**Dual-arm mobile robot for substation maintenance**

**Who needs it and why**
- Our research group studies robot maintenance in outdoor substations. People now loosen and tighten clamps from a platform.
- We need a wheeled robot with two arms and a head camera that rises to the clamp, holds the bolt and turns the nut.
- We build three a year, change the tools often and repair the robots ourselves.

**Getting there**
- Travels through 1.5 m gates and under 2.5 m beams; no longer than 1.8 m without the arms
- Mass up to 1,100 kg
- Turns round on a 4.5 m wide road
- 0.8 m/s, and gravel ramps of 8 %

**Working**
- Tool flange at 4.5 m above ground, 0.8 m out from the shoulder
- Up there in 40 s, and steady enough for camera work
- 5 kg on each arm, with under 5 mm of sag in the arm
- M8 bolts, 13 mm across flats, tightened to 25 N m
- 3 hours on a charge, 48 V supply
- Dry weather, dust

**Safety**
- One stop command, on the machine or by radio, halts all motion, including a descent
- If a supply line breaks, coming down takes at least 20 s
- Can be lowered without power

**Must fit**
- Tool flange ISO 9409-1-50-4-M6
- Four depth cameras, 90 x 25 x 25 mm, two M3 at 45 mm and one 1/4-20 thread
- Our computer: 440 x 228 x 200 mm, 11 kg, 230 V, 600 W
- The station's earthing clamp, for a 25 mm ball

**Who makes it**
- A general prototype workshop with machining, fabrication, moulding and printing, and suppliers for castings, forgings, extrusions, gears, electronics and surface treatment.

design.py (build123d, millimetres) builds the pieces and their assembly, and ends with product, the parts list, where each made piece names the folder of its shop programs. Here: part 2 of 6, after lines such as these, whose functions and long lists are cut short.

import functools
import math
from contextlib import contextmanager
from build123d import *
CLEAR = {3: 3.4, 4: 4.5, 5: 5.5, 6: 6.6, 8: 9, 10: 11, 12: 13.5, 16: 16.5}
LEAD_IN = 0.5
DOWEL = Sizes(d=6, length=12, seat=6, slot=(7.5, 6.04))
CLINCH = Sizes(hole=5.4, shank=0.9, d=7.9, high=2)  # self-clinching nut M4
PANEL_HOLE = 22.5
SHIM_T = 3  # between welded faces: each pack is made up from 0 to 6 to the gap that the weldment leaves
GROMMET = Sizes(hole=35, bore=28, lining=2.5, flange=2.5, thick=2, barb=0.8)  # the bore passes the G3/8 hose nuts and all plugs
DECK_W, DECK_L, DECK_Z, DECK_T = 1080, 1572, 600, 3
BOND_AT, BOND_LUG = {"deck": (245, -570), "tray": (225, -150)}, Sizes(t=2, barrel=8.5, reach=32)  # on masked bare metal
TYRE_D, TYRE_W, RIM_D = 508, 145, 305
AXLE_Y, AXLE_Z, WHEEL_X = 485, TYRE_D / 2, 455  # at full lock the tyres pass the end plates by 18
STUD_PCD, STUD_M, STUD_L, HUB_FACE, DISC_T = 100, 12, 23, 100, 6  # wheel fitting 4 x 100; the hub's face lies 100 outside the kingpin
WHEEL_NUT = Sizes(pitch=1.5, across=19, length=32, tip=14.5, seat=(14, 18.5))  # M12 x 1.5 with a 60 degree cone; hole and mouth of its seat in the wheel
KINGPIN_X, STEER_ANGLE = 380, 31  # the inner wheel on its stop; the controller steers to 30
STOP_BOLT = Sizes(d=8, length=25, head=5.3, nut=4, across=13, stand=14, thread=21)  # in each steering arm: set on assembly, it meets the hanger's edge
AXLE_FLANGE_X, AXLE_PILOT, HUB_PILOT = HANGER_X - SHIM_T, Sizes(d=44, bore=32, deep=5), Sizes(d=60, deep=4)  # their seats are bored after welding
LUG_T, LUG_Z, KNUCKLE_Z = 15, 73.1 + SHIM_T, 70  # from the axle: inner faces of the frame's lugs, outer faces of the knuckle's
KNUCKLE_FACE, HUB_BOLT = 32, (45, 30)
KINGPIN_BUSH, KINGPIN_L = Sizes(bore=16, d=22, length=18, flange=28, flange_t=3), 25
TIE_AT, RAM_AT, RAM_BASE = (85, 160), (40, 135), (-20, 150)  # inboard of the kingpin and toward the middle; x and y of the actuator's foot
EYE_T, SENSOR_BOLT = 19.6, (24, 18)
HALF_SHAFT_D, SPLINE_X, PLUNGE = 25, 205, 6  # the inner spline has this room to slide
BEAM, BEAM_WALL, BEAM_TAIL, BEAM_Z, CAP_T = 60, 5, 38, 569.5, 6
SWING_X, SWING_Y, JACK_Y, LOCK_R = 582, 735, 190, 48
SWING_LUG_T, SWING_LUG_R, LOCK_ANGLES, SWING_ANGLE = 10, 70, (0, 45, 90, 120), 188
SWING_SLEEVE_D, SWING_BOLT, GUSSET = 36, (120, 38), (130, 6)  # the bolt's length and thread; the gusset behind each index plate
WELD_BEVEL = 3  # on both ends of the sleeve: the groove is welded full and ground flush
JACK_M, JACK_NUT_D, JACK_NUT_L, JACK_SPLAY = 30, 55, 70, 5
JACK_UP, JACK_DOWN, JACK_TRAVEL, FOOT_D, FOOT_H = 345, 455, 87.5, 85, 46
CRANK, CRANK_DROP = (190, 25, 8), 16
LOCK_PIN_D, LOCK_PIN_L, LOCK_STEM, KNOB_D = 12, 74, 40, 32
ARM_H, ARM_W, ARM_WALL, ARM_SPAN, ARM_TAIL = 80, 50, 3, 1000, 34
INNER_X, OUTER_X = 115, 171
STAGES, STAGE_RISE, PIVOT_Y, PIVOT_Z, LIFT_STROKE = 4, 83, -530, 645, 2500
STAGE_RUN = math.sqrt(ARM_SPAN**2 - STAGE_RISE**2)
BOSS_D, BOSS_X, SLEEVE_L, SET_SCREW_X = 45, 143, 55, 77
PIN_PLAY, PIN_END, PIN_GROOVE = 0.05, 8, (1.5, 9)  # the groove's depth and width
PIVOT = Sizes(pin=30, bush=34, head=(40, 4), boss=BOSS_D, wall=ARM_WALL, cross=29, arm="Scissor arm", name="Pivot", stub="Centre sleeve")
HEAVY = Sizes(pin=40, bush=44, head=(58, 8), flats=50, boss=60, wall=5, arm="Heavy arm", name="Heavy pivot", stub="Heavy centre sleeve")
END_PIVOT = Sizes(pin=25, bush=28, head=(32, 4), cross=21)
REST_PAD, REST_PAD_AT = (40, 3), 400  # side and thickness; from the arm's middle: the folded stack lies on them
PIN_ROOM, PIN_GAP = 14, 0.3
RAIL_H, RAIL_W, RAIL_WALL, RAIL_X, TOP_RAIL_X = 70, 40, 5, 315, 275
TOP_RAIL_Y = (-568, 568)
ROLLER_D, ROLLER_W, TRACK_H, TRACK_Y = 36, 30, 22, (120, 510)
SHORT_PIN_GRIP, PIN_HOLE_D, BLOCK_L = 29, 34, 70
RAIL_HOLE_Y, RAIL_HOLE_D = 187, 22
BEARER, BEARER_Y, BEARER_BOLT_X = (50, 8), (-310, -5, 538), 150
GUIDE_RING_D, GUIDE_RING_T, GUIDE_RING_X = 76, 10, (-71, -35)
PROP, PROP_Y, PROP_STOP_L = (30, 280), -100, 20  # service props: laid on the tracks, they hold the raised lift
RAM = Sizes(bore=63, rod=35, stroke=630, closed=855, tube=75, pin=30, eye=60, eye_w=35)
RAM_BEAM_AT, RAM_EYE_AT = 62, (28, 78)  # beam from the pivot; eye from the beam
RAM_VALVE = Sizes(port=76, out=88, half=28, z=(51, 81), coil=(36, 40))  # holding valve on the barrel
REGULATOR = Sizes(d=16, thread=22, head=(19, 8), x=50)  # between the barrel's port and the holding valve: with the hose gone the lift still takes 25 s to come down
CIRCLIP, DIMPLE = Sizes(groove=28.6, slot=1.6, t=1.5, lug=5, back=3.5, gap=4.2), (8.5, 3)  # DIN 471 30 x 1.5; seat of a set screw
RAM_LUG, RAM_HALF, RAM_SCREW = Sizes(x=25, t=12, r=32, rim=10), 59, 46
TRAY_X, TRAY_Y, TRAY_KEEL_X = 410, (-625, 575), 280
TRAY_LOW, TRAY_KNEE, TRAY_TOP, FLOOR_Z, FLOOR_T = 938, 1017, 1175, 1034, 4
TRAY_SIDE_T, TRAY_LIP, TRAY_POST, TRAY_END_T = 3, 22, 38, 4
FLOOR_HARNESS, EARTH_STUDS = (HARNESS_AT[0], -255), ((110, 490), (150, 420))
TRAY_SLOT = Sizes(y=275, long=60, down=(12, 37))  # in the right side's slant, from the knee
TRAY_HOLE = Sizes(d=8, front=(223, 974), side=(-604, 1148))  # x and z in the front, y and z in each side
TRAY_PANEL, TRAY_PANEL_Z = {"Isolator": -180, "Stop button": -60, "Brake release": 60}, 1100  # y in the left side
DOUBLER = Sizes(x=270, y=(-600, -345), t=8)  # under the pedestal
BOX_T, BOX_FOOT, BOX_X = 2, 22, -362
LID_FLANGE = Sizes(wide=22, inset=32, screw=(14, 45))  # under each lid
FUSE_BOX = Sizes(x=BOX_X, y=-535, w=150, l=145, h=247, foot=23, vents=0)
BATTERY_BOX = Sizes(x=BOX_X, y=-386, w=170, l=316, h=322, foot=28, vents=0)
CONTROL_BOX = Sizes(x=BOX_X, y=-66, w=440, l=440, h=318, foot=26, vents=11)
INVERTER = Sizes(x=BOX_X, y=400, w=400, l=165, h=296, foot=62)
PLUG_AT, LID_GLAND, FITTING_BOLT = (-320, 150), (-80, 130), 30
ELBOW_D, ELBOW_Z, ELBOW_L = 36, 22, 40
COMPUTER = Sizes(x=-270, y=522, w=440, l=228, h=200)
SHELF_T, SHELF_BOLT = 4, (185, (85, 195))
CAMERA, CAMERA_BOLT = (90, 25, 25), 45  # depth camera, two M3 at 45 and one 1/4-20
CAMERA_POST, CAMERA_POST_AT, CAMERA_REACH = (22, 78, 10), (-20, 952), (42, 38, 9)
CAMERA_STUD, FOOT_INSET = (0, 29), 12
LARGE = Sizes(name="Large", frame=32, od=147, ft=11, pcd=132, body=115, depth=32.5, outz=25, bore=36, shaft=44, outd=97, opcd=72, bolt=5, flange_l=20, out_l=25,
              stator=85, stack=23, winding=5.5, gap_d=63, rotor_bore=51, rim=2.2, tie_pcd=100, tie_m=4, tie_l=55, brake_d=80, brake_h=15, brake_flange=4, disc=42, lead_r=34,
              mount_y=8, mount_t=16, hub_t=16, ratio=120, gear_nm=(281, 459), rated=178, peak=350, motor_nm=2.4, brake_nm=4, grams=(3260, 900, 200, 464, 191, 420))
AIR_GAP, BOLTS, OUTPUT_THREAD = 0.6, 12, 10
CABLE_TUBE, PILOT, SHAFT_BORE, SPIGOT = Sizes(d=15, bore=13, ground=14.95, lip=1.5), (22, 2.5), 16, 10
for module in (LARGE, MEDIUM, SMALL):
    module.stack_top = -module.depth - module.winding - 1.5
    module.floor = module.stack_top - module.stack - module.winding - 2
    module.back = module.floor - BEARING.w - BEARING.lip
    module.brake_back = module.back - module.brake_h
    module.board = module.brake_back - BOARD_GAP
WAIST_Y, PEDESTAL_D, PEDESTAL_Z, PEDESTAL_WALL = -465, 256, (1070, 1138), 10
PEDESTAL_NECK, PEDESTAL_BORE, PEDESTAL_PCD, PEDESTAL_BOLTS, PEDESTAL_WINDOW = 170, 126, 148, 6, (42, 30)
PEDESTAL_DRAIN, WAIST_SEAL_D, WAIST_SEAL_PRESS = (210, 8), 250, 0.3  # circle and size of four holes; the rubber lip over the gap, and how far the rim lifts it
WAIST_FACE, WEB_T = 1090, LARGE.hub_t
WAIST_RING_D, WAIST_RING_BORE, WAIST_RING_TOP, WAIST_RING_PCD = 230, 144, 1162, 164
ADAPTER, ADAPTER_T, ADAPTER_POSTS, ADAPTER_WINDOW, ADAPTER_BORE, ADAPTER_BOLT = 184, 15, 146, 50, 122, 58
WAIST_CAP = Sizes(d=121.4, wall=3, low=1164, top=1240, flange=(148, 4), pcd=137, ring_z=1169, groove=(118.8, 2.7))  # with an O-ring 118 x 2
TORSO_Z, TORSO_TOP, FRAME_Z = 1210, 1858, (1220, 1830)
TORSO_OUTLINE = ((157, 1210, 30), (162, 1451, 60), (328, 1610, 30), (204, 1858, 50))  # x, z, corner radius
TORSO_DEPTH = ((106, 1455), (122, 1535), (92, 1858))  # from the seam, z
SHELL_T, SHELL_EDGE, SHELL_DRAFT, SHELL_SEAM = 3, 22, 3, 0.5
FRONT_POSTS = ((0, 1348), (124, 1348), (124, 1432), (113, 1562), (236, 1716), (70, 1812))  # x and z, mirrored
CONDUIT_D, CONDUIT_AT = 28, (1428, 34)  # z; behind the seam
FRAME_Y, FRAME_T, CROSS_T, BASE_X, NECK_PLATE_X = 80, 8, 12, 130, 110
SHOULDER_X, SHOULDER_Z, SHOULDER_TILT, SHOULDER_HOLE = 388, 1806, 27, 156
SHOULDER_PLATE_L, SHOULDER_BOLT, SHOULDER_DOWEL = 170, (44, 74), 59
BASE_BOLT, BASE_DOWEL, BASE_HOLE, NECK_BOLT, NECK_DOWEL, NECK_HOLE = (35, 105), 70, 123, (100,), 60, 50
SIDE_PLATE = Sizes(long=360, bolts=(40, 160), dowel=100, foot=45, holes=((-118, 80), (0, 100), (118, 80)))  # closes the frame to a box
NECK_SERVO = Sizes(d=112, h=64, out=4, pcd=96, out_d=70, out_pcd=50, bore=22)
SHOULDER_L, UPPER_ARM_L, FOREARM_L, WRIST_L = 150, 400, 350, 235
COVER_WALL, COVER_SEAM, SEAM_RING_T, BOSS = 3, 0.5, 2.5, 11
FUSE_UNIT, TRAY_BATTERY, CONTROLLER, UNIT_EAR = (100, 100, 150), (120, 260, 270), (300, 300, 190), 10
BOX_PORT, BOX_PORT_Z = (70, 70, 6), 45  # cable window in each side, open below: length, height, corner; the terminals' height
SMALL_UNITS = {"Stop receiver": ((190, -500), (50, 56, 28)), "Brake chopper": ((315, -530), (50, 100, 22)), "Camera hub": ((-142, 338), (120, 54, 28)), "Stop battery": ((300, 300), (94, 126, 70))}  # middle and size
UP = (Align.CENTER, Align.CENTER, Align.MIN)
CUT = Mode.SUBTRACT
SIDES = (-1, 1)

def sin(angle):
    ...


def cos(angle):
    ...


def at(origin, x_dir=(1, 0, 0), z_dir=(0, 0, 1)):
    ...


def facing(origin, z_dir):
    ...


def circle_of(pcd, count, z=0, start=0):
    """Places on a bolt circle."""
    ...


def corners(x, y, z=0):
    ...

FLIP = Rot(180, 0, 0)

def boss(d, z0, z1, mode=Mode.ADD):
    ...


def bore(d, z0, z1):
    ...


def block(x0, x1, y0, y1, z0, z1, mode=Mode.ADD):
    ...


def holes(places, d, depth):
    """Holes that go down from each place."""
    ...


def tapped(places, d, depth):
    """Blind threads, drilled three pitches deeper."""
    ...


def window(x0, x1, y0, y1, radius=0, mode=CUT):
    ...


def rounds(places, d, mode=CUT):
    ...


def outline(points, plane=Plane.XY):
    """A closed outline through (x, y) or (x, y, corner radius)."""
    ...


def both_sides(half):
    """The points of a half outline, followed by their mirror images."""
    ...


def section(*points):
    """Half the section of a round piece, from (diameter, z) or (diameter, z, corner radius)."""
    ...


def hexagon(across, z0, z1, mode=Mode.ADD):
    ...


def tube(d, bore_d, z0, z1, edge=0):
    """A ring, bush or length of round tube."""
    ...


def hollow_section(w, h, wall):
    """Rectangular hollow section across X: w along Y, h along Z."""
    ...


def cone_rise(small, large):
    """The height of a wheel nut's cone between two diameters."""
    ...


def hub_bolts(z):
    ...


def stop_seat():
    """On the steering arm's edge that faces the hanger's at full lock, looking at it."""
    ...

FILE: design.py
def make_steering_arm():
    """Cranked, so that it reaches round the axle hanger at full lock."""
    tie, ram = (-TIE_AT[0], TIE_AT[1]), (-RAM_AT[0], RAM_AT[1])
    tip = [(*tuple((stop_seat() * Pos(along, 0, back)).position)[:2], 14) for along, back in ((-58, -40), (-58, 0), (16, 0))]
    with BuildPart() as arm:
        with BuildSketch():
            add(outline([(KNUCKLE_FACE, -45), (KNUCKLE_FACE, 45), (-2, 70, 30), (ram[0] + 26, ram[1] + 26, 25), *tip, (-24, -22, 20)]))
            rounds([(0, 0)], 12)
            rounds([tie, ram], 10)
        extrude(amount=LUG_T)
        tapped([stop_seat()], STOP_BOLT.d, STOP_BOLT.thread)
    return arm.part


def make_steering_boss():
    return tube(32, 10, 0, LUG_T)


def make_kingpin_bush():
    b = KINGPIN_BUSH
    with BuildPart() as bush:
        boss(b.flange, -b.flange_t, 0)
        boss(b.d + 0.03, 0, b.length - b.flange_t)
        bore(b.bore + 0.03, -b.flange_t, b.length)
    return bush.part


def make_hub_bearing():
    face = KNUCKLE_FACE + LUG_T
    with BuildPart() as unit:
        block(-HUB_BOLT[1] - 13, HUB_BOLT[1] + 13, -HUB_BOLT[0] - 13, HUB_BOLT[0] + 13, face, face + 16)
        fillet(unit.edges().filter_by(Axis.Z), 12)
        boss(78, face, HUB_FACE - 12.4)
        boss(HUB_PILOT.d - 0.05, face - HUB_PILOT.deep, face)
        bore(50.6, face - HUB_PILOT.deep, HUB_FACE)
        holes(hub_bolts(face + 16), 10, 16)
    return unit.part


def wheel_studs(z):
    return circle_of(STUD_PCD, 4, z, 45)


def make_hub():
    with BuildPart() as hub:
        boss(50, KNUCKLE_FACE + LUG_T, HUB_FACE)
        boss(132, HUB_FACE - 12, HUB_FACE)
        boss(56, HUB_FACE, HUB_FACE + 9)
        with Locations(*wheel_studs(HUB_FACE)):
            boss(STUD_M, 0, STUD_L)
        bore(HALF_SHAFT_D, 0, HUB_FACE + 9)
    return hub.part


def make_rim():
    """z = 0 is the wheel's middle plane."""
    d, face, (hole, mouth) = RIM_D, HUB_FACE + KINGPIN_X - WHEEL_X, WHEEL_NUT.seat
    with BuildPart() as rim:
        revolve(section((d + 33, -63), (d + 33, -58), (d, -56), (d, -33), (d - 25, -20), (d - 25, 20), (d, 33), (d, 56), (d + 33, 58), (d + 33, 63), (d + 21, 63), (d - 8, 59, 4), (d - 8, 36, 4),
                        (d - 33, 23, 4), (232, 43, 30), (196, 47, 20), (150, face + DISC_T, 10), (56.2, face + DISC_T), (56.2, face), (152, face, 14), (198, 41, 16), (230, 37, 26), (d - 33, 14),
                        (d - 33, -23), (d - 8, -36), (d - 8, -59), (d + 21, -63)), Axis.Z)
        holes(wheel_studs(60), hole, 40)
        with Locations(*wheel_studs(face + DISC_T - cone_rise(hole, mouth))):
            Cone(hole / 2, mouth / 2, cone_rise(hole, mouth), align=UP, mode=CUT)
        holes(circle_of(222, 10, 60), 30, 45)  # vents
    return rim.part


def make_tyre():
    d, w = RIM_D, TYRE_W / 2
    grooves = [p for z in (-34, -12, 12, 34)[:2] for p in ((TYRE_D, z - 3), (TYRE_D - 12, z - 2.5), (TYRE_D - 12, z + 2.5), (TYRE_D, z + 3))]
    outside = [(d, -46), (d, -56), (d + 33, -58), (d + 38, -64), (420, -w - 2, 90), (TYRE_D, 12 - w, 20), *grooves]
    inside = [(TYRE_D - 32, 20 - w), (420, 7 - w), (d + 40, -50)]
    with BuildPart() as tyre:
        revolve(section(*outside, *[(p[0], -p[1], *p[2:]) for p in outside[::-1]], *[(p[0], -p[1]) for p in inside[::-1]], *inside), Axis.Z)
        for s in SIDES:
            with Locations((0, 0, s * (w - 10))), PolarLocations(TYRE_D / 2, 40):
                Box(16, 4, 40, mode=CUT)  # shoulder slots
    return tyre.part


def rod_eye(x):
    with Locations((x, 0, 0)):
        boss(32, 0.2, 0.2 + EYE_T)
        bore(12.03, 0, 21)


def make_tie_rod():
    half = KINGPIN_X - TIE_AT[0]
    with BuildPart() as rod:
        with Locations(facing((0, 0, 10), (1, 0, 0))):
            boss(16, 12 - half, half - 12)
            for s in SIDES:
                boss(19, s * (half - 70), s * (half - 25))  # rod end and lock nut
        for s in SIDES:
            rod_eye(s * half)
    return rod.part


STEER_RAM_L = math.hypot(KINGPIN_X - RAM_AT[0] - RAM_BASE[0], RAM_AT[1] - RAM_BASE[1])


def make_steering_actuator():
    with BuildPart() as actuator:
        block(26, 70, -24, 90, -12, 34)  # gear case
        with Locations(facing((0, 0, 10), (1, 0, 0))):
            boss(18, 12, 26)
            boss(44, 70, 255)
            bore(22.2, 45, 255)
        with Locations(facing((0, 60, 10), (1, 0, 0))):
            boss(58, 70, 190)  # motor
        rod_eye(0)
    return actuator.part


def make_steering_rod():
    with BuildPart() as rod:
        with Locations(facing((0, 0, 10), (1, 0, 0))):
            boss(22, 125, STEER_RAM_L - 60)
            boss(18, STEER_RAM_L - 60, STEER_RAM_L - 12)
        rod_eye(STEER_RAM_L)
    return rod.part


def make_steering_encoder():
    """Reads the magnet on the kingpin's head."""
    with BuildPart() as sensor:
        boss(38, 0, 30)
        block(-SENSOR_BOLT[0] - 7, 0, -SENSOR_BOLT[1] - 7, SENSOR_BOLT[1] + 7, 0, 5)
        bore(27, 0, 20)
        holes([Pos(-SENSOR_BOLT[0], s * SENSOR_BOLT[1], 5) for s in SIDES], CLEAR[5], 5)
    return sensor.part


def make_steering_magnet():
    with BuildPart() as magnet:
        boss(20, 0, 3)
    return magnet.part


# ================================================================ outriggers: x runs from the pivot along the beam
BEAM_L = SWING_Y - JACK_Y - JACK_NUT_D / 2 - CAP_T


def make_outrigger_beam():
    with BuildPart() as beam:
        extrude(Pos(-BEAM_TAIL - 1, 0, 0) * hollow_section(BEAM, BEAM, BEAM_WALL), amount=BEAM_TAIL + 1 + BEAM_L)
        with BuildSketch():  # the tail is rounded, to swing past the skirt
            window(-BEAM, 0, -BEAM / 2, BEAM / 2, mode=Mode.ADD)
            Circle(BEAM_TAIL, mode=CUT)
        extrude(amount=BEAM, both=True, mode=CUT)
        holes([Pos(0, 0, BEAM / 2)], SWING_SLEEVE_D, BEAM)
        holes([Pos(LOCK_R, 0, BEAM / 2)], LOCK_PIN_D + 0.5, BEAM)
    return beam.part


def make_swing_sleeve():
    d, half, b, hole, c = SWING_SLEEVE_D, BEAM / 2, WELD_BEVEL, CLEAR[16], LEAD_IN
    with BuildPart() as piece:
        revolve(section((hole + 2 * c, -half), (d - 2 * b, -half), (d, b - half), (d, half - b), (d - 2 * b, half), (hole + 2 * c, half), (hole, half - c), (hole, c - half)), Axis.Z)
    return piece.part


def make_beam_cap():
    with BuildPart() as cap:
        with BuildSketch():
            RectangleRounded(BEAM - 2, BEAM - 2, 7)
        extrude(amount=CAP_T)
    return cap.part


def make_jack_nut():
    return tube(JACK_NUT_D, JACK_M, -JACK_NUT_L / 2, JACK_NUT_L / 2, 1.5)


def make_index_plate():
    """The beam lies on it and is pinned to it; y points outward."""
    root = DECK_W / 2 - SWING_X
    with BuildPart() as plate:
        with BuildSketch():
            add(outline([(-54, root), (SWING_LUG_R + 10, root), (SWING_LUG_R, SWING_LUG_R, 66), (-54, SWING_LUG_R, 40)]))
            rounds([(0, 0)], CLEAR[16])
            rounds([(LOCK_R * cos(a), LOCK_R * sin(a)) for a in LOCK_ANGLES], LOCK_PIN_D + 0.5)
        extrude(amount=SWING_LUG_T)
    return plate.part


def make_swing_lug():
    with BuildPart() as lug:
        with BuildSketch():
            add(outline(both_sides([(36, -100, 6), (24, 24, 22)])))
            rounds([(0, 0)], CLEAR[16])
        extrude(amount=SWING_LUG_T)
    return lug.part


def make_lock_pin():
    with BuildPart() as pin:
        revolve(section((0, -LOCK_PIN_L), (LOCK_PIN_D - 3, -LOCK_PIN_L), (LOCK_PIN_D, 3 - LOCK_PIN_L), (LOCK_PIN_D, 0), (18, 0), (18, 4), (LOCK_PIN_D, 4), (LOCK_PIN_D, LOCK_STEM),
                        (6.4, LOCK_STEM), (6.4, LOCK_STEM + 3), (8, LOCK_STEM + 3), (8, LOCK_STEM + 11.2), (6.4, LOCK_STEM + 12), (0, LOCK_STEM + 12)), Axis.Z)
    return pin.part


def make_ball_knob():
    with BuildPart() as knob:
        with Locations((0, 0, 13)):
            Sphere(KNOB_D / 2, arc_size1=-math.degrees(math.asin(26 / KNOB_D)), arc_size2=84, align=None)
        bore(8, 0, 15)
    return knob.part


def make_jack_screw():
    """z = 0 is the middle of its nut; the crank's screw goes in along x."""
    with BuildPart() as screw:
        boss(JACK_M, 20 - JACK_DOWN, JACK_UP)
        boss(16, -JACK_DOWN, 20 - JACK_DOWN)
        holes([facing((JACK_M / 2, 0, JACK_UP - CRANK_DROP), (1, 0, 0))], 8, 18)
    return screw.part


def make_jack_foot():
    with BuildPart() as foot:
        revolve(section((0, 0), (44, 0), (44, 8), (FOOT_D, 10), (FOOT_D, 16, 2), (44, 32, 8), (37, FOOT_H), (16, FOOT_H), (16, FOOT_H - 20), (0, FOOT_H - 20)), Axis.Z)
    return foot.part


def make_crank():
    length, width, thick = CRANK
    with BuildPart() as crank:
        with BuildSketch():
            window(-width / 2, length - width / 2, -width / 2, width / 2, 10, Mode.ADD)
            rounds([(0, 0)], 10.3)
        extrude(amount=thick)
    return crank.part


# ================================================================ scissor lift
def arm_holes():
    return [facing((x, ARM_W / 2, 0), (0, 1, 0)) for x in (-ARM_SPAN / 2, 0, ARM_SPAN / 2)]


def make_scissor_arm(size):
    with BuildPart() as arm:
        extrude(hollow_section(ARM_W, ARM_H, size.wall), amount=ARM_SPAN / 2 + ARM_TAIL, both=True)
        holes(arm_holes()[::2], BOSS_D, ARM_W)
        holes(arm_holes()[1:2], size.boss, ARM_W)
    return arm.part


def make_rest_pad():
    side, thick = REST_PAD
    with BuildPart() as pad:
        with BuildSketch():
            RectangleRounded(side, side, 4)
        extrude(amount=thick)
    return pad.part


RAM_BEAM_HALF = INNER_X - ARM_W / 2


def make_ram_beam():
    with BuildPart() as beam:
        extrude(hollow_section(ARM_W, ARM_H, ARM_WALL), amount=RAM_BEAM_HALF, both=True)
    return beam.part


def make_ram_lug():
    """It goes round the beam; x runs along the arm, toward its middle."""
    x, y, r = RAM_EYE_AT[0], -RAM_EYE_AT[1], RAM_LUG.r
    w, h = ARM_W / 2 + RAM_LUG.rim, ARM_H / 2 + RAM_LUG.rim
    with BuildPart() as lug:
        with BuildSketch():
            add(outline([(-w, h, 10), (w, h, 10), (w, -ARM_H / 2), (x + r * cos(45), y + r * sin(45)), (x - r * cos(30), y - r * sin(30)), (-w, -ARM_H / 2, 10)]))
            rounds([(x, y)], 2 * r, Mode.ADD)
            RectangleRounded(ARM_W + 0.3, ARM_H + 0.3, 1.5 * ARM_WALL, mode=CUT)
            rounds([(x, y)], BOSS_D + 0.3)
        extrude(amount=RAM_LUG.t)
    return lug.part


def set_screw_places(d, *heights):
    return [facing((d / 2, 0, z), (1, 0, 0)) for z in heights]


def set_screw_holes(d, *heights):
    holes(set_screw_places(d, *heights), 8, d / 2)


def cross_tube(size, half, screw):
    """Thick tube, reamed at both ends for the pins."""
    wide, narrow = (size.pin - 0.5) / 2, size.cross / 2 - 1
    with BuildPart() as cross:
        boss(BOSS_D, -half, half)
        bore(size.cross, -half, half)
        for s in SIDES:
            bore(size.pin, s * half, s * (screw - PIN_ROOM))
            with Locations(facing((0, 0, s * (screw - PIN_ROOM)), (0, 0, -s))):
                Cone(wide, narrow, 0.6 * (wide - narrow), align=UP, mode=CUT)  # the drill's point
        set_screw_holes(BOSS_D, -screw, screw)
    return cross.part


END_GAP = SHIM_T + 0.5  # from a tube's end to its rail
BASE_HALF, TOP_HALF = RAIL_X - RAIL_W - END_GAP, TOP_RAIL_X - RAIL_W - END_GAP


def make_cross_tube():
    return cross_tube(PIVOT, BOSS_X, SET_SCREW_X)


def make_base_tube():
    return cross_tube(END_PIVOT, BASE_HALF, BASE_HALF - SHORT_PIN_GRIP)


def make_top_tube():
    return cross_tube(END_PIVOT, TOP_HALF, TOP_HALF - SHORT_PIN_GRIP)


def sleeve(d, bore_d, z0, z1, screw):
    with BuildPart() as piece:
        add(tube(d, bore_d, z0, z1, LEAD_IN))
        set_screw_holes(d, screw)
    return piece.part


def make_centre_sleeve(size):
    """The cylinder passes between the two of a stage."""
    return sleeve(size.boss, size.pin, SET_SCREW_X - 12, BOSS_X, SET_SCREW_X)


RAM_GAP = RAM.eye_w / 2 + 0.5


def make_ram_sleeve():
    return sleeve(BOSS_D, RAM.pin, RAM_GAP, RAM_HALF, RAM_SCREW)


def make_pivot_sleeve(size):
    return tube(size.boss, size.bush, -SLEEVE_L / 2, SLEEVE_L / 2, LEAD_IN)


def make_pivot_bush(size):
    return tube(size.bush + 0.03, size.pin + 0.02, -ARM_W / 2, ARM_W / 2)


def make_block_bush():
    return tube(END_PIVOT.bush + 0.03, END_PIVOT.pin + 0.02, 0, ROLLER_W)


def groove_d(size):
    return size.pin - 2 * PIN_GROOVE[0]


def pivot_pin(size, groove):
    """z = 0 is the underside of the head; a set screw bears in the groove."""
    d, (head, high), root, wide, end = size.pin - PIN_PLAY, size.head, groove_d(size), PIN_GROOVE[1], -groove - PIN_END - 2
    with BuildPart() as pin:
        revolve(section((0, end), (d - 2, end), (d, end + 1), (d, -groove - wide / 2), (root, -groove - wide / 2), (root, wide / 2 - groove), (d, wide / 2 - groove), (d, 0),
                        (head, 0), (head, high - 1), (head - 2, high), (0, high)), Axis.Z)
    return pin.part


PIN_X = OUTER_X + SLEEVE_L / 2 + PIN_GAP


def make_pivot_pin(size):
    return pivot_pin(size, PIN_X - SET_SCREW_X)


def make_heavy_pivot_pin():
    with BuildPart() as pin:
        add(make_pivot_pin(HEAVY))
        hexagon(HEAVY.flats, -PIN_X, HEAVY.head[1], Mode.INTERSECT)
    return pin.part


def make_end_pin():
    return pivot_pin(END_PIVOT, SHORT_PIN_GRIP + END_GAP + ROLLER_W + PIN_GAP)


RAM_PIN_D, CLIP_Z = RAM.pin - 0.1, -RAM_HALF - PIN_GAP


def ram_dimples():
    return set_screw_places(RAM_PIN_D, -RAM_SCREW, RAM_SCREW)


def make_ram_pin():
    """Its head and a circlip keep it in; two set screws in dimples keep it from turning."""
    d, (head, high), groove, end = RAM_PIN_D, PIVOT.head, CLIP_Z - CIRCLIP.slot, CLIP_Z - 6
    with BuildPart() as pin:
        revolve(section((0, end), (d - 2, end), (d, end + 1), (d, groove), (CIRCLIP.groove, groove), (CIRCLIP.groove, CLIP_Z), (d, CLIP_Z), (d, RAM_HALF),
                        (head, RAM_HALF), (head, RAM_HALF + high - 1), (head - 2, RAM_HALF + high), (0, RAM_HALF + high)), Axis.Z)
        holes(ram_dimples(), *DIMPLE)
    return pin.part


def make_track_roller():
    return tube(ROLLER_D, END_PIVOT.pin + 0.02, 0, ROLLER_W, LEAD_IN)


def make_guide_ring():
    return tube(GUIDE_RING_D, BOSS_D + 0.3, 0, GUIDE_RING_T)


PIN_RISE = RAIL_WALL + TRACK_H + ROLLER_D / 2 - RAIL_H / 2  # from a rail's middle to its pins


def pin_holes(s):
    return [facing((s * y, 0, PIN_RISE), (0, -1, 0)) for y in (PIVOT_Y, PIVOT_Y + STAGE_RUN)]


def rail(y0, y1, s):
    """Channel along x with its back at y = 0 and its flanges toward +y; the pins go in through its back."""
    with BuildPart() as channel:
        block(y0, y1, 0, RAIL_W, -RAIL_H / 2, RAIL_H / 2)
        block(y0, y1, RAIL_WALL, RAIL_W, RAIL_WALL - RAIL_H / 2, RAIL_H / 2 - RAIL_WALL, CUT)
        holes(pin_holes(s), PIN_HOLE_D, RAIL_WALL)
    return channel.part


PROP_RISE = RAIL_WALL + PROP[0] / 2 - RAIL_H / 2  # from a rail's middle to the prop that is stowed in it


def prop_screw(s):
    return [facing((s * PROP_Y, 0, PROP_RISE), (0, -1, 0))]


def rail_hole(s):
    return [facing((s * RAIL_HOLE_Y, 0, 0), (0, -1, 0))]


def base_rail(s):
    with BuildPart() as channel:
        add(rail(-DECK_L / 2, DECK_L / 2, s))
        holes(prop_screw(s), 5, RAIL_WALL)
        holes(rail_hole(s), RAIL_HOLE_D, RAIL_WALL)
    return channel.part


def make_right_rail():
    return base_rail(-1)


def make_left_rail():
    return base_rail(1)


def make_service_prop():
    side, length = PROP
    with BuildPart() as bar:
        Box(length, side, side)
        bore(CLEAR[5], -side / 2, side / 2)
    return bar.part


def make_prop_stop():
    with BuildPart() as stop:
        Box(PROP_STOP_L, RAIL_H - 2 * RAIL_WALL, ROLLER_W)
    return stop.part


def make_right_top_rail():
    return rail(*TOP_RAIL_Y, 1)


def make_left_top_rail():
    return rail(-TOP_RAIL_Y[1], -TOP_RAIL_Y[0], -1)


def make_track():
    with BuildPart() as bar:
        block(*TRACK_Y, -ROLLER_W / 2, ROLLER_W / 2, 0, TRACK_H)
    return bar.part


def make_pivot_block():
    half = RAIL_H / 2 - RAIL_WALL
    with BuildPart() as piece:
        block(-BLOCK_L / 2, BLOCK_L / 2, -half - PIN_RISE, half - PIN_RISE, 0, ROLLER_W)
        bore(END_PIVOT.bush, 0, ROLLER_W)
    return piece.part


def make_bearer():
    with BuildPart() as bar:
        with BuildSketch():
            Rectangle(2 * TOP_RAIL_X - 16, BEARER[0])
            rounds([(s * BEARER_BOLT_X, 0) for s in SIDES], 8)
        extrude(amount=BEARER[1])
    return bar.part


def ram_length(rise):
    """From eye to eye, when each stage has risen so far."""
    angle = math.degrees(math.asin(rise / ARM_SPAN))
    return math.hypot(ARM_SPAN - 2 * (RAM_BEAM_AT + RAM_EYE_AT[0]) + rise * sin(angle), 2 * RAM_EYE_AT[1] + rise * cos(angle))


def ram_eye(z):
    with Locations(facing((0, 0, z), (1, 0, 0))):
        boss(RAM.eye, -RAM.eye_w / 2, RAM.eye_w / 2)
        bore(RAM.pin + 0.05, -RAM.eye_w, RAM.eye_w)


REGULATOR_SEAT = Pos(REGULATOR.x, 0, RAM_VALVE.z[0]) * Rot(0, 0, 90) * FLIP


def make_lift_cylinder():
    valve = RAM_VALVE
    with BuildPart() as barrel:
        boss(RAM.tube, 34, RAM.closed - 46)
        boss(RAM.eye_w - 1, 20, 34)
        bore(RAM.bore, 62, RAM.closed - 113)
        bore(RAM.rod + 0.2, 62, RAM.closed)
        block(RAM.tube / 2 - 4, valve.out, -valve.half, valve.half, *valve.z)  # holding valve, flanged on the port
        with Locations(facing((valve.port - 12, 0, valve.z[1]), (0, 0, 1))):
            boss(valve.coil[0], 0, valve.coil[1])  # its solenoid
        holes([REGULATOR_SEAT], REGULATOR.d, REGULATOR.thread + 2)
        ram_eye(0)
    return barrel.part


def make_lowering_regulator():
    with BuildPart() as cartridge:
        hexagon(REGULATOR.head[0], 0, REGULATOR.head[1])
        boss(REGULATOR.d, -REGULATOR.thread, 0)
    return cartridge.part


def make_lift_rod():
    with BuildPart() as rod:
        boss(RAM.bore - 0.2, 62 - RAM.closed, 112 - RAM.closed)
        boss(RAM.rod, 112 - RAM.closed, -36)
        boss(RAM.rod - 5, -36, -22)
        ram_eye(0)
    return rod.part


# ================================================================ tray
def box_feet(box):
    return [(x, box.y + y) for x in (box.x - BOX_FOOT / 2 - 2, box.x + box.w + BOX_FOOT / 2 + 2) for y in (box.foot, box.l - box.foot)]


def unit_centre(box):
    return box.x + box.w / 2, box.y + box.l / 2


def unit_ears(centre, unit):
    return [(centre[0] + s * (unit[0] / 2 + UNIT_EAR), centre[1]) for s in SIDES]


BOXES = ((FUSE_BOX, FUSE_UNIT), (BATTERY_BOX, TRAY_BATTERY), (CONTROL_BOX, CONTROLLER))
TRAY_BOLTS = [(s * BEARER_BOLT_X, y) for s in SIDES for y in BEARER_Y if s > 0 or y < INVERTER.y]
UNITS = {name: (unit_centre(box), unit) for name, (box, unit) in zip(("Fuse unit", "Tray battery", "Arm controller"), BOXES)} | SMALL_UNITS
FLOOR_THREADS = [*(p for box in (FUSE_BOX, BATTERY_BOX, CONTROL_BOX, INVERTER) for p in box_feet(box)), *(p for unit in UNITS.values() for p in unit_ears(*unit)), *EARTH_STUDS]
FITTING_HOLES = [(x - CONTROL_BOX.x, y - CONTROL_BOX.y + s * FITTING_BOLT) for x, y in (PLUG_AT, LID_GLAND) for s in SIDES]
TRAY_INSIDE = (TRAY_Y[0] + TRAY_END_T, TRAY_Y[1] - TRAY_END_T)


def pedestal_bolts(z):
    return [Pos(0, WAIST_Y) * p for p in circle_of(PEDESTAL_PCD, PEDESTAL_BOLTS, z)]


def make_tray_floor():
    with BuildPart() as floor:
        with BuildSketch():
            window(TRAY_SIDE_T - TRAY_X, TRAY_X - TRAY_SIDE_T, *TRAY_INSIDE, mode=Mode.ADD)
            rounds([FLOOR_HARNESS], GROMMET.hole)
            rounds([*TRAY_BOLTS, *pedestal_bolts(0), BOND_AT["tray"]], CLEAR[8])
            rounds(FLOOR_THREADS, 4)
        extrude(amount=FLOOR_T)
    return floor.part


def make_floor_doubler():
    """Carries the pedestal to the top rails."""
    d = DOUBLER
    with BuildPart() as plate:
        with BuildSketch():
            window(-d.x, d.x, *d.y, 10, Mode.ADD)
            for s in SIDES:  # the top arms' corners rise into these
                window(s * (INNER_X - 29), s * (INNER_X + 29), PIVOT_Y - 45, PIVOT_Y + 25, 5)
            rounds(pedestal_bolts(0), CLEAR[8])
            rounds([(x, y) for x, y in FLOOR_THREADS if abs(x) < d.x and y < d.y[1]], 8)
        extrude(amount=d.t)
    return plate.part


TRAY_SLANT = math.degrees(math.atan2(TRAY_X - TRAY_KEEL_X, TRAY_KNEE - TRAY_LOW))


def tray_side():
    """Bent along z; its outer face runs from the lip over the rim and the knee to the keel."""
    t, knee = TRAY_SIDE_T, TRAY_SIDE_T * math.tan(math.radians(TRAY_SLANT / 2))
    with BuildPart() as side:
        extrude(outline([(TRAY_X - TRAY_LIP, TRAY_TOP), (TRAY_X, TRAY_TOP, 2 * t), (TRAY_X, TRAY_KNEE, 2 * t), (TRAY_KEEL_X, TRAY_LOW),
                         (TRAY_KEEL_X - t * cos(TRAY_SLANT), TRAY_LOW + t * sin(TRAY_SLANT)), (TRAY_X - t, TRAY_KNEE + knee, t), (TRAY_X - t, TRAY_TOP - t, t), (TRAY_X - TRAY_LIP, TRAY_TOP - t)]),
                amount=TRAY_INSIDE[1] - TRAY_INSIDE[0], dir=(0, 0, 1))
    return side.part


def make_tray_side():
    """The right one; z runs toward the rear."""
    slot, z = TRAY_SLOT, TRAY_SLOT.y - TRAY_INSIDE[0]
    with BuildPart() as side:
        add(tray_side())
        with Locations(at((TRAY_X, TRAY_KNEE, z), (-sin(TRAY_SLANT), -cos(TRAY_SLANT), 0), (0, 0, 1))):
            block(*slot.down, -2 * TRAY_SIDE_T, 2 * TRAY_SIDE_T, -slot.long / 2, slot.long / 2, CUT)
        holes([facing((TRAY_X, TRAY_HOLE.side[1], TRAY_HOLE.side[0] - TRAY_INSIDE[0]), (1, 0, 0))], TRAY_HOLE.d, TRAY_SIDE_T)
    return side.part


def make_left_tray_side():
    """z runs toward the front."""
    with BuildPart() as side:
        add(tray_side())
        holes([facing((TRAY_X, TRAY_PANEL_Z, TRAY_INSIDE[1] - y), (1, 0, 0)) for y in TRAY_PANEL.values()], PANEL_HOLE, TRAY_SIDE_T)
        holes([facing((TRAY_X, TRAY_HOLE.side[1], TRAY_INSIDE[1] - TRAY_HOLE.side[0]), (1, 0, 0))], TRAY_HOLE.d, TRAY_SIDE_T)
    return side.part


TRAY_END = [(TRAY_KEEL_X, TRAY_LOW), (TRAY_X, TRAY_KNEE, 6), (TRAY_X, TRAY_TOP - 4, 2)]

def camera_post_bolts():
    return [(CAMERA_POST_AT[0], CAMERA_POST_AT[1] + z) for z in (-4, 12)]


def make_tray_front():
    with BuildPart() as plate:
        with BuildSketch():
            add(outline(both_sides([*TRAY_END, (TRAY_X - TRAY_POST, TRAY_TOP - 4, 2), (TRAY_X - TRAY_POST, FLOOR_Z + 2, 3)])))
            rounds(camera_post_bolts(), 4)
            rounds([TRAY_HOLE.front], TRAY_HOLE.d)
        extrude(amount=TRAY_END_T)
    return plate.part


def make_tray_back():
    with BuildPart() as plate:
        extrude(outline(both_sides(TRAY_END)), amount=TRAY_END_T, dir=(0, 0, 1))
    return plate.part


def shelf_bolts():
    return [(COMPUTER.w / 2 + s * SHELF_BOLT[0], y) for s in SIDES for y in SHELF_BOLT[1]]


def make_computer_shelf():
    with BuildPart() as shelf:
        with BuildSketch():
            window(0, COMPUTER.w, 0, COMPUTER.l, 8, Mode.ADD)
            rounds(shelf_bolts(), CLEAR[6])
        extrude(amount=SHELF_T)
    return shelf.part


def make_shelf_gusset():
    with BuildPart() as gusset:
        extrude(outline([(0, 0), (150, 0), (150, 8), (8, 60), (0, 60)]), amount=SHELF_T, dir=(0, 0, 1))
    return gusset.part


def make_computer():
    with BuildPart() as case:
        block(3, COMPUTER.w, 0, COMPUTER.l, -COMPUTER.h, 0)
        holes([Pos(x, y) for x, y in shelf_bolts()], 6, 10)
        with Locations(at((50, 0, -120), (1, 0, 0), (0, -1, 0))), GridLocations(0, 36, 1, 2):
            Box(14, 26, 6, mode=CUT)  # sockets
    return case.part


def make_computer_panel():
    with BuildPart() as panel:
        with BuildSketch(Plane.YZ):
            window(0, COMPUTER.l, -COMPUTER.h, 0, mode=Mode.ADD)
            rounds([(y, -55) for y in (66, 156)], 60)  # fan openings
            rounds([(y, -122) for y in (62, 150)], 36)
        extrude(amount=3)
    return panel.part


def foot_tabs(box):
    """Where the foot's two tabs begin and end, either side of the cable window."""
    gap = BOX_PORT[0] / 2 + GROMMET.flange + 1.5
    return (FOOT_INSET, box.l / 2 - gap), (box.l / 2 + gap, box.l - FOOT_INSET)


def lid_screws(box):
    x, y = LID_FLANGE.screw
    return [(x, y), (x, box.l - y), (box.w - x, box.l - y), (box.w - x, y)]


def make_box_wall(box):
    """Half a box: one side with its foot and the lid's flange, and one end. The origin is the box's corner on the floor."""
    t, top, foot, lip = BOX_T, box.h - BOX_T, BOX_FOOT + BOX_T, LID_FLANGE
    with BuildPart() as wall:
        extrude(outline([(0, box.l - t), (0, 0, 2 * t), (box.w, 0), (box.w, t), (t, t, t), (t, box.l - t)], Plane.XY.offset(2 * t)), amount=top - 2 * t, dir=(0, 0, 1))
        for start, end in foot_tabs(box):
            extrude(outline([(0, 2 * t + 1), (0, t, t), (t - foot, t), (t - foot, 0), (t, 0, 2 * t), (t, 2 * t + 1)], Plane.XZ.offset(-start)), amount=end - start, dir=(0, 1, 0))
        block(0, t, lip.inset - t, box.l - lip.inset + t, top - 2 * t, top, CUT)  # bend reliefs
        extrude(outline([(0, top - 2 * t - 1), (0, top, 2 * t), (lip.wide, top), (lip.wide, top - t), (t, top - t, t), (t, top - 2 * t - 1)], Plane.XZ.offset(-lip.inset)),
                amount=box.l - 2 * lip.inset, dir=(0, 1, 0))
        holes([Pos(x - box.x, y - box.y, t) for x, y in box_feet(box)[:2]], CLEAR[4], t)
        holes([Pos(x, y, top) for x, y in lid_screws(box)[:2]], CLINCH.hole, t)
        extrude(Plane.YZ * box_openings(box), amount=t, mode=CUT)
    return wall.part


def box_openings(box):
    with BuildSketch() as openings:
        window((box.l - BOX_PORT[0]) / 2, (box.l + BOX_PORT[0]) / 2, -BOX_PORT[1], BOX_PORT[1], BOX_PORT[2], Mode.ADD)
        if box.vents:
            with Locations((76, 215)), GridLocations(0, 11, 1, box.vents):
                Rectangle(108, 5)
            with Locations((318, 245)), GridLocations(143, 57, 2, 2):
                Rectangle(72, 32)
    return openings.sketch


def make_box_lid(box):
    with BuildPart() as lid:
        with BuildSketch():
            window(0, box.w, 0, box.l, 2 * BOX_T, Mode.ADD)
            rounds(lid_screws(box), CLEAR[4])
            if box.vents:
                rounds(FITTING_HOLES, CLEAR[4])
                rounds([(LID_GLAND[0] - box.x, LID_GLAND[1] - box.y)], CONDUIT_D + 2)
        extrude(amount=BOX_T)
    return lid.part


def make_cased_unit(name):
    """A bought unit with an ear at each side."""
    w, l, h = UNITS[name][1]
    with BuildPart() as unit:
        block(-w / 2, w / 2, -l / 2, l / 2, 0, h)
        fillet(unit.edges().filter_by(Axis.Z), 6)
        block(-w / 2 - UNIT_EAR - 8, w / 2 + UNIT_EAR + 8, -18, 18, 0, 3)
        holes([Pos(s * (w / 2 + UNIT_EAR), 0, 3) for s in SIDES], CLEAR[4], 3)
    return unit.part


def make_mains_socket():
    with BuildPart() as plug:
        block(-20, 20, -40, 40, 0, 6)
        block(-16, 16, -22, 22, 6, 32)
        block(-36, 44, -22, 22, 32, 60)
        fillet(plug.edges().filter_by(Axis.Y).group_by(Axis.Z)[-1], 8)
        holes([Pos(0, s * FITTING_BOLT, 6) for s in SIDES], CLEAR[4], 6)
    return plug.part


def make_conduit_elbow():
    with BuildPart() as elbow:
        with BuildSketch():
            SlotOverall(2 * FITTING_BOLT + 20, ELBOW_D + 4, rotation=90)
        extrude(amount=6)
        with BuildSketch(Plane.YZ.offset(-ELBOW_D / 2)), Locations((0, ELBOW_Z)):
            Circle(ELBOW_D / 2)
        extrude(amount=ELBOW_D / 2 + ELBOW_L)
        boss(ELBOW_D - 4, 6, ELBOW_Z)
        holes([facing((ELBOW_L, 0, ELBOW_Z), (1, 0, 0))], CONDUIT_D + 0.5, ELBOW_L + CONDUIT_D / 2)
        bore(CONDUIT_D - 2, 0, ELBOW_Z)
        holes([Pos(0, s * FITTING_BOLT, 6) for s in SIDES], CLEAR[4], 6)
    return elbow.part


FAN_AT = (INVERTER.l / 2, INVERTER.h - 68)


def make_inverter():
    v = INVERTER
    with BuildPart() as case:
        block(0, v.w, 0, v.l, 0, v.h)
        block(-BOX_FOOT, v.w + BOX_FOOT, 12, v.l - 12, 0, 3)
        holes([Pos(x - v.x, y - v.y, 3) for x, y in box_feet(v)], CLEAR[4], 3)
        with Locations(at((0, *FAN_AT), (0, 1, 0), (-1, 0, 0))):
            block(-60, 60, -60, 60, -25, 0, CUT)
    return case.part


def make_inverter_fan():
    with BuildPart() as fan:
        block(-60, 60, -60, 60, -25, -2)
        bore(114, -22, 0)
        boss(42, -22, -4)
        with Locations((0, 0, -13)), PolarLocations(37, 7):
            Box(36, 26, 2, rotation=(30, 0, 0))
    return fan.part


def make_fan_guard():
    with BuildPart() as guard:
        with BuildSketch(Plane.XY.offset(-2)):
            for d in range(116, 20, -22):
                Circle(d / 2 + 1.5)
                Circle(d / 2 - 1, mode=CUT)
            for angle in (45, -45):
                Rectangle(156, 4, rotation=angle)
        extrude(amount=2)
    return guard.part


# ================================================================ depth cameras: z is the line of sight
def make_depth_camera():
    length, high, deep = CAMERA
    with BuildPart() as camera:
        with BuildSketch():
            SlotOverall(length, high)
        extrude(amount=deep)
        with BuildSketch(Plane.XY.offset(deep)):
            SlotOverall(length - 4, high - 4)
        extrude(amount=-2, mode=CUT)
        holes([facing((s * CAMERA_BOLT / 2, 0, 0), (0, 0, -1)) for s in SIDES], 3, 5)
        holes([facing((0, -high / 2, 12), (0, -1, 0))], 6.35, 7)
    return camera.part


def make_camera_glass():
    length, high, deep = CAMERA
    with BuildPart() as glass:
        with BuildSketch(Plane.XY.offset(deep - 2)):
            SlotOverall(length - 4, high - 4)
        extrude(amount=2)
        holes([Pos(x, 0, deep) for x in (-32, -17, 4, 33)], 9, 1)  # colour camera, two infrared cameras and the projector
    return glass.part


def make_camera_post():
    w, h, t = CAMERA_POST
    with BuildPart() as post:
        with BuildSketch():
            RectangleRounded(w, h, 2)
            rounds([(0, z - CAMERA_POST_AT[1]) for _, z in camera_post_bolts()], CLEAR[4])
            rounds([(0, -28)], CLEAR[5])
            rounds([CAMERA_STUD], 6)
        extrude(amount=t)
    return post.part


def make_camera_mount():
    """Articulated arm: an M6 stud at the origin, a 1/4-20 stud under the camera."""
    x, out, seat = CAMERA_REACH
    with BuildPart() as mount:
        boss(6, -8, 0)
        boss(16, 0, out + 8)
        with Locations(facing((0, -6, out), (1, 0, 0))):
            boss(14, 0, x)
        with Locations(facing((x, 0, out), (0, 1, 0))):
            boss(18, seat - 38, seat - 4)
            boss(26, seat - 8, seat)
            boss(6.35, seat, seat + 6)
    return mount.part


# ================================================================ pedestal and waist
WAIST_SEAT = WAIST_FACE + LARGE.outz
WAIST_DRIVE = Pos(0, 0, WAIST_SEAT) * FLIP  # it stands on its output


def pedestal_drains():
    return circle_of(PEDESTAL_DRAIN[0], 4, WAIST_FACE, 45)


def make_pedestal():
    low, top = PEDESTAL_Z
    web, inside, c = WAIST_FACE - WEB_T, PEDESTAL_D - 2 * PEDESTAL_WALL, LEAD_IN
    with BuildPart() as drum:
        revolve(section((PEDESTAL_BORE, FLOOR_Z), (PEDESTAL_NECK - 2, FLOOR_Z), (PEDESTAL_NECK, FLOOR_Z + 1), (PEDESTAL_NECK, low), (PEDESTAL_D - 4, low), (PEDESTAL_D, low + 2), (PEDESTAL_D, top - 1),
                        (PEDESTAL_D - 2, top), (inside, top), (inside, WAIST_FACE), (PILOT[0] + 2 * c, WAIST_FACE), (PILOT[0], WAIST_FACE - c), (PILOT[0], web), (PEDESTAL_BORE, web)), Axis.Z)
        holes(circle_of(LARGE.opcd, BOLTS, WAIST_FACE), CLEAR[LARGE.bolt], WEB_T)
        tapped([p * FLIP for p in circle_of(PEDESTAL_PCD, PEDESTAL_BOLTS, FLOOR_Z)], 8, 14)
        key_holes(output_key_seat(LARGE, WAIST_DRIVE))
        holes(pedestal_drains(), PEDESTAL_DRAIN[1], WAIST_FACE - low)
        block(-PEDESTAL_WINDOW[0] / 2, PEDESTAL_WINDOW[0] / 2, -PEDESTAL_D, PEDESTAL_D, FLOOR_Z, FLOOR_Z + PEDESTAL_WINDOW[1], CUT)
    return drum.part


def make_waist_ring():
    m, web, c = LARGE, WAIST_SEAT + LARGE.mount_t, LEAD_IN
    with BuildPart() as ring:
        revolve(section((m.body + 0.03 + 2 * c, WAIST_SEAT), (WAIST_RING_D - 2, WAIST_SEAT), (WAIST_RING_D, WAIST_SEAT + 1), (WAIST_RING_D, WAIST_RING_TOP - 3), (WAIST_RING_D - 6, WAIST_RING_TOP),
                        (WAIST_RING_BORE, WAIST_RING_TOP), (WAIST_RING_BORE, web), (m.body + 0.03, web), (m.body + 0.03, WAIST_SEAT + c)), Axis.Z)
        holes(circle_of(m.pcd, BOLTS, web), m.bolt, m.mount_t)
        key_holes(key_seat(m, WAIST_DRIVE))
        tapped(circle_of(WAIST_RING_PCD, 4, WAIST_RING_TOP), 8, 16)
    return ring.part


def make_waist_seal():
    """It turns with the waist ring, and wipes the pedestal's rim."""
    return tube(WAIST_SEAL_D, WAIST_RING_D + 0.1, 0, SEAM_RING_T)


def make_waist_cap():
    """It shuts the waist's motor, brake and board in; they are reached by taking it off."""
    c, seat = WAIST_CAP, FRAME_Z[0] + CROSS_T
    (flange, thick), (root, wide), inside = c.flange, c.groove, c.d - 2 * c.wall
    with BuildPart() as cap:
        revolve(section((inside, c.low), (c.d - 2, c.low), (c.d, c.low + 1), (c.d, c.ring_z - wide / 2), (root, c.ring_z - wide / 2), (root, c.ring_z + wide / 2), (c.d, c.ring_z + wide / 2), (c.d, seat),
                        (flange, seat), (flange, seat + thick), (c.d, seat + thick), (c.d, c.top, 3), (0, c.top), (0, c.top - c.wall), (inside, c.top - c.wall)), Axis.Z)
        holes(circle_of(c.pcd, 4, seat + thick), CLEAR[4], thick)
    return cap.part


def make_waist_o_ring():
    with BuildPart() as ring:
        Torus((118 + 2) / 2, 1)
    return ring.part


ADAPTER_H = FRAME_Z[0] - WAIST_RING_TOP


def adapter_posts():
    with BuildSketch() as four:
        RectangleRounded(ADAPTER_POSTS, ADAPTER_POSTS, 6)
        Rectangle(ADAPTER, ADAPTER_WINDOW, mode=CUT)
        Rectangle(ADAPTER_WINDOW, ADAPTER, mode=CUT)
    return four.sketch


def make_waist_adapter():
    """A square foot and four posts, with a window between each two."""
    with BuildPart() as adapter:
        with BuildSketch():
            RectangleRounded(ADAPTER, ADAPTER, 8)
        extrude(amount=ADAPTER_T)
        extrude(adapter_posts(), amount=ADAPTER_H)
        bore(ADAPTER_BORE, 0, ADAPTER_H)
        holes(circle_of(WAIST_RING_PCD, 4, ADAPTER_T), CLEAR[8], ADAPTER_T)
        tapped(corners(ADAPTER_BOLT, ADAPTER_BOLT, ADAPTER_H), 8, 16)
    return adapter.part


# ================================================================ torso: frame plates and shells have x across, y up and z away from the seam
def edge_holes(thick, bolts):
    return [facing((i * x, j * FRAME_Y, thick / 2), (0, j, 0)) for x in bolts for i in SIDES for j in SIDES]


def cross_plate(half, thick, bolts, dowel):
    """A plate between the two frame plates, tapped and dowelled in its edges."""
    with BuildPart() as plate:
        block(-half, half, -FRAME_Y, FRAME_Y, 0, thick)
        tapped(edge_holes(thick, bolts), 6, 12)
        holes(edge_holes(thick, [dowel]), DOWEL.d, DOWEL.seat + 0.5)
    return plate.part


SIDE_X, SIDE_Z = BASE_X - CROSS_T / 2, FRAME_Z[0] + CROSS_T + SIDE_PLATE.long / 2


def side_feet():
    return [facing((-SIDE_PLATE.long / 2, s * SIDE_PLATE.foot, CROSS_T / 2), (-1, 0, 0)) for s in SIDES]


def make_side_plate():
    """x runs up the torso."""
    p = SIDE_PLATE
    with BuildPart() as plate:
        add(cross_plate(p.long / 2, CROSS_T, p.bolts, p.dowel))
        for x, d in p.holes:
            holes([Pos(x, 0, CROSS_T)], d, CROSS_T)
        tapped(side_feet(), 6, 15)
    return plate.part


def make_torso_base():
    with BuildPart() as plate:
        add(cross_plate(BASE_X, CROSS_T, BASE_BOLT, BASE_DOWEL))
        bore(BASE_HOLE, 0, CROSS_T)
        holes(corners(ADAPTER_BOLT, ADAPTER_BOLT, CROSS_T), CLEAR[8], CROSS_T)
        holes(corners(SIDE_X, SIDE_PLATE.foot, CROSS_T), CLEAR[6], CROSS_T)
        holes(circle_of(WAIST_CAP.pcd, 4, CROSS_T), 4, CROSS_T)
    return plate.part


def make_neck_plate():
    with BuildPart() as plate:
        add(cross_plate(NECK_PLATE_X, CROSS_T, NECK_BOLT, NECK_DOWEL))
        bore(NECK_HOLE, 0, CROSS_T)
        holes(circle_of(NECK_SERVO.pcd, 4, CROSS_T, 45), CLEAR[5], CROSS_T)
    return plate.part


def make_shoulder_plate():
    m = LARGE
    with BuildPart() as plate:
        add(cross_plate(SHOULDER_PLATE_L / 2, m.mount_t, SHOULDER_BOLT, SHOULDER_DOWEL))
        bore(m.body + 0.03, 0, m.mount_t)
        with Locations((0, 0, m.mount_t)):
            lead_in(m.body + 0.03)
        holes(circle_of(m.pcd, BOLTS, m.mount_t), m.bolt, m.mount_t)
        key_holes(key_seat(m, Pos(0, 0, m.mount_t)))
    return plate.part


def on_shoulder(inward, up):
    """x and z of a point that lies so far in from the shoulder's bending axis, and so far up the slant."""
    return SHOULDER_X - inward * cos(SHOULDER_TILT) - up * sin(SHOULDER_TILT), SHOULDER_Z - inward * sin(SHOULDER_TILT) + up * cos(SHOULDER_TILT)


SHOULDER_SEAT = SHOULDER_L + LARGE.outz


def frame_spots(base, side, shoulder, neck):
    """x and z on a frame plate, for places along the edges of the cross plates."""
    return both_sides([*((x, FRAME_Z[0] + CROSS_T / 2) for x in base), *((SIDE_X, SIDE_Z + s * up) for up in side for s in SIDES),
                       *(on_shoulder(SHOULDER_SEAT + LARGE.mount_t / 2, s * up) for up in shoulder for s in SIDES), *((x, FRAME_Z[1] - CROSS_T / 2) for x in neck)])


FRAME_BOLTS = frame_spots(BASE_BOLT, SIDE_PLATE.bolts, SHOULDER_BOLT, NECK_BOLT)
FRAME_DOWELS = frame_spots([BASE_DOWEL], [SIDE_PLATE.dowel], [SHOULDER_DOWEL], [NECK_DOWEL])
# Each cross plate has one round hole, and a slot in line with it; a side plate stands on the base and has two slots. The screws are tightened once both frame plates are on
FRAME_SLOTS = [Pos(x, z) * Rot(0, 0, angle) for (x, z), angle in (
    ((BASE_DOWEL, FRAME_Z[0] + CROSS_T / 2), 0), ((NECK_DOWEL, FRAME_Z[1] - CROSS_T / 2), 0),
    *((spot, 90) for spot in frame_spots([], [SIDE_PLATE.dowel], [], [])),
    *((spot, 90 + math.copysign(SHOULDER_TILT, spot[0])) for spot in both_sides([on_shoulder(SHOULDER_SEAT + LARGE.mount_t / 2, SHOULDER_DOWEL)])))]
FRAME_ROUNDS = [spot for spot in FRAME_DOWELS if all((slot.position - Vector(spot)).length > 1 for slot in FRAME_SLOTS)]


CHEST_LEAN = math.degrees(math.atan2(TORSO_DEPTH[1][0] - TORSO_DEPTH[2][0], TORSO_DEPTH[2][1] - TORSO_DEPTH[1][1]))


def shell_posts(spots):
    """For each shell screw: its place on the shell's inner face, and the length of the post under it."""
    (flat, _), (chest, chest_z), _ = TORSO_DEPTH
    posts = []
    for x, z in both_sides(spots):
        lean = CHEST_LEAN if z > chest_z else 0
        depth = (chest - (z - chest_z) * math.tan(math.radians(lean)) if lean else flat) - SHELL_T / cos(lean)
        gap = (depth - FRAME_Y - FRAME_T) / cos(lean)
        posts.append((at((x, z, depth), (1, 0, 0), (0, sin(lean), cos(lean))), min(n for n in (8, 15, 30) if n >= gap - 0.01)))
    return posts


def make_frame_plate():
    with BuildPart() as plate:
        with BuildSketch():
            add(outline(both_sides([(BASE_X + 4, FRAME_Z[0], 4), (BASE_X + 6, 1480, 40), (*on_shoulder(SHOULDER_SEAT - 10, -88), 10), (*on_shoulder(SHOULDER_SEAT - 10, 88), 10), (150, FRAME_Z[1], 10)])))
            for half, z0, z1 in ((96, 1250, 1326), (96, 1370, 1540), (150, 1610, 1775)):
                window(-half, half, z0, z1, 25)
            rounds(FRAME_BOLTS, CLEAR[6])
            rounds(FRAME_ROUNDS, DOWEL.d + 0.03)
            with Locations(*FRAME_SLOTS):
                SlotOverall(*DOWEL.slot, mode=CUT)
        extrude(amount=FRAME_T)
        for place, length in shell_posts(FRONT_POSTS):
            with Locations(Pos(0, 0, -FRAME_Y) * place):
                bore(10, 4 - length, -length)  # spot face
                bore(4, -length, -length - FRAME_T - 1)
    return plate.part


@functools.cache
def torso_form(inset):
    """Half the torso, inset from its skin: the front view, drafted, under the side view, with a round edge."""
    (flat, flat_z), (chest, chest_z), (top, top_z) = TORSO_DEPTH
    front = outline(both_sides(TORSO_OUTLINE))
    side = outline([(1100, -50), (1100, flat), (flat_z, flat, 80), (chest_z, chest, 80), (2 * top_z - chest_z, 2 * top - chest), (2 * top_z - chest_z, -50)], Plane.YZ)
    with BuildPart() as form:
        extrude(offset(front, -inset) if inset else front, amount=chest + 10, taper=SHELL_DRAFT)
        extrude(offset(side, -inset) if inset else side, amount=400, both=True, mode=Mode.INTERSECT)
        fillet([e for e in form.edges() if min(v.Z for v in e.vertices()) > 50 and abs(e.tangent_at(0.5).Z) < 0.5 and on_rim(form.part, e)], SHELL_EDGE - inset)
    return form.part


def on_rim(solid, edge):
    """Whether an edge parts a side wall from the face."""
    rises = [abs(f.normal_at(edge @ 0.5).Z) for f in solid.faces() if any(edge.is_same(e) for e in f.edges())]
    return min(rises) < 0.1 < max(rises)


def shoulder_mouth(s):
    """On the torso's slant, looking out along the first axis."""
    x, z = on_shoulder(SHOULDER_L - 10, 0)
    return at((s * x, z, 0), (0, 0, 1), (s * cos(SHOULDER_TILT), sin(SHOULDER_TILT), 0))
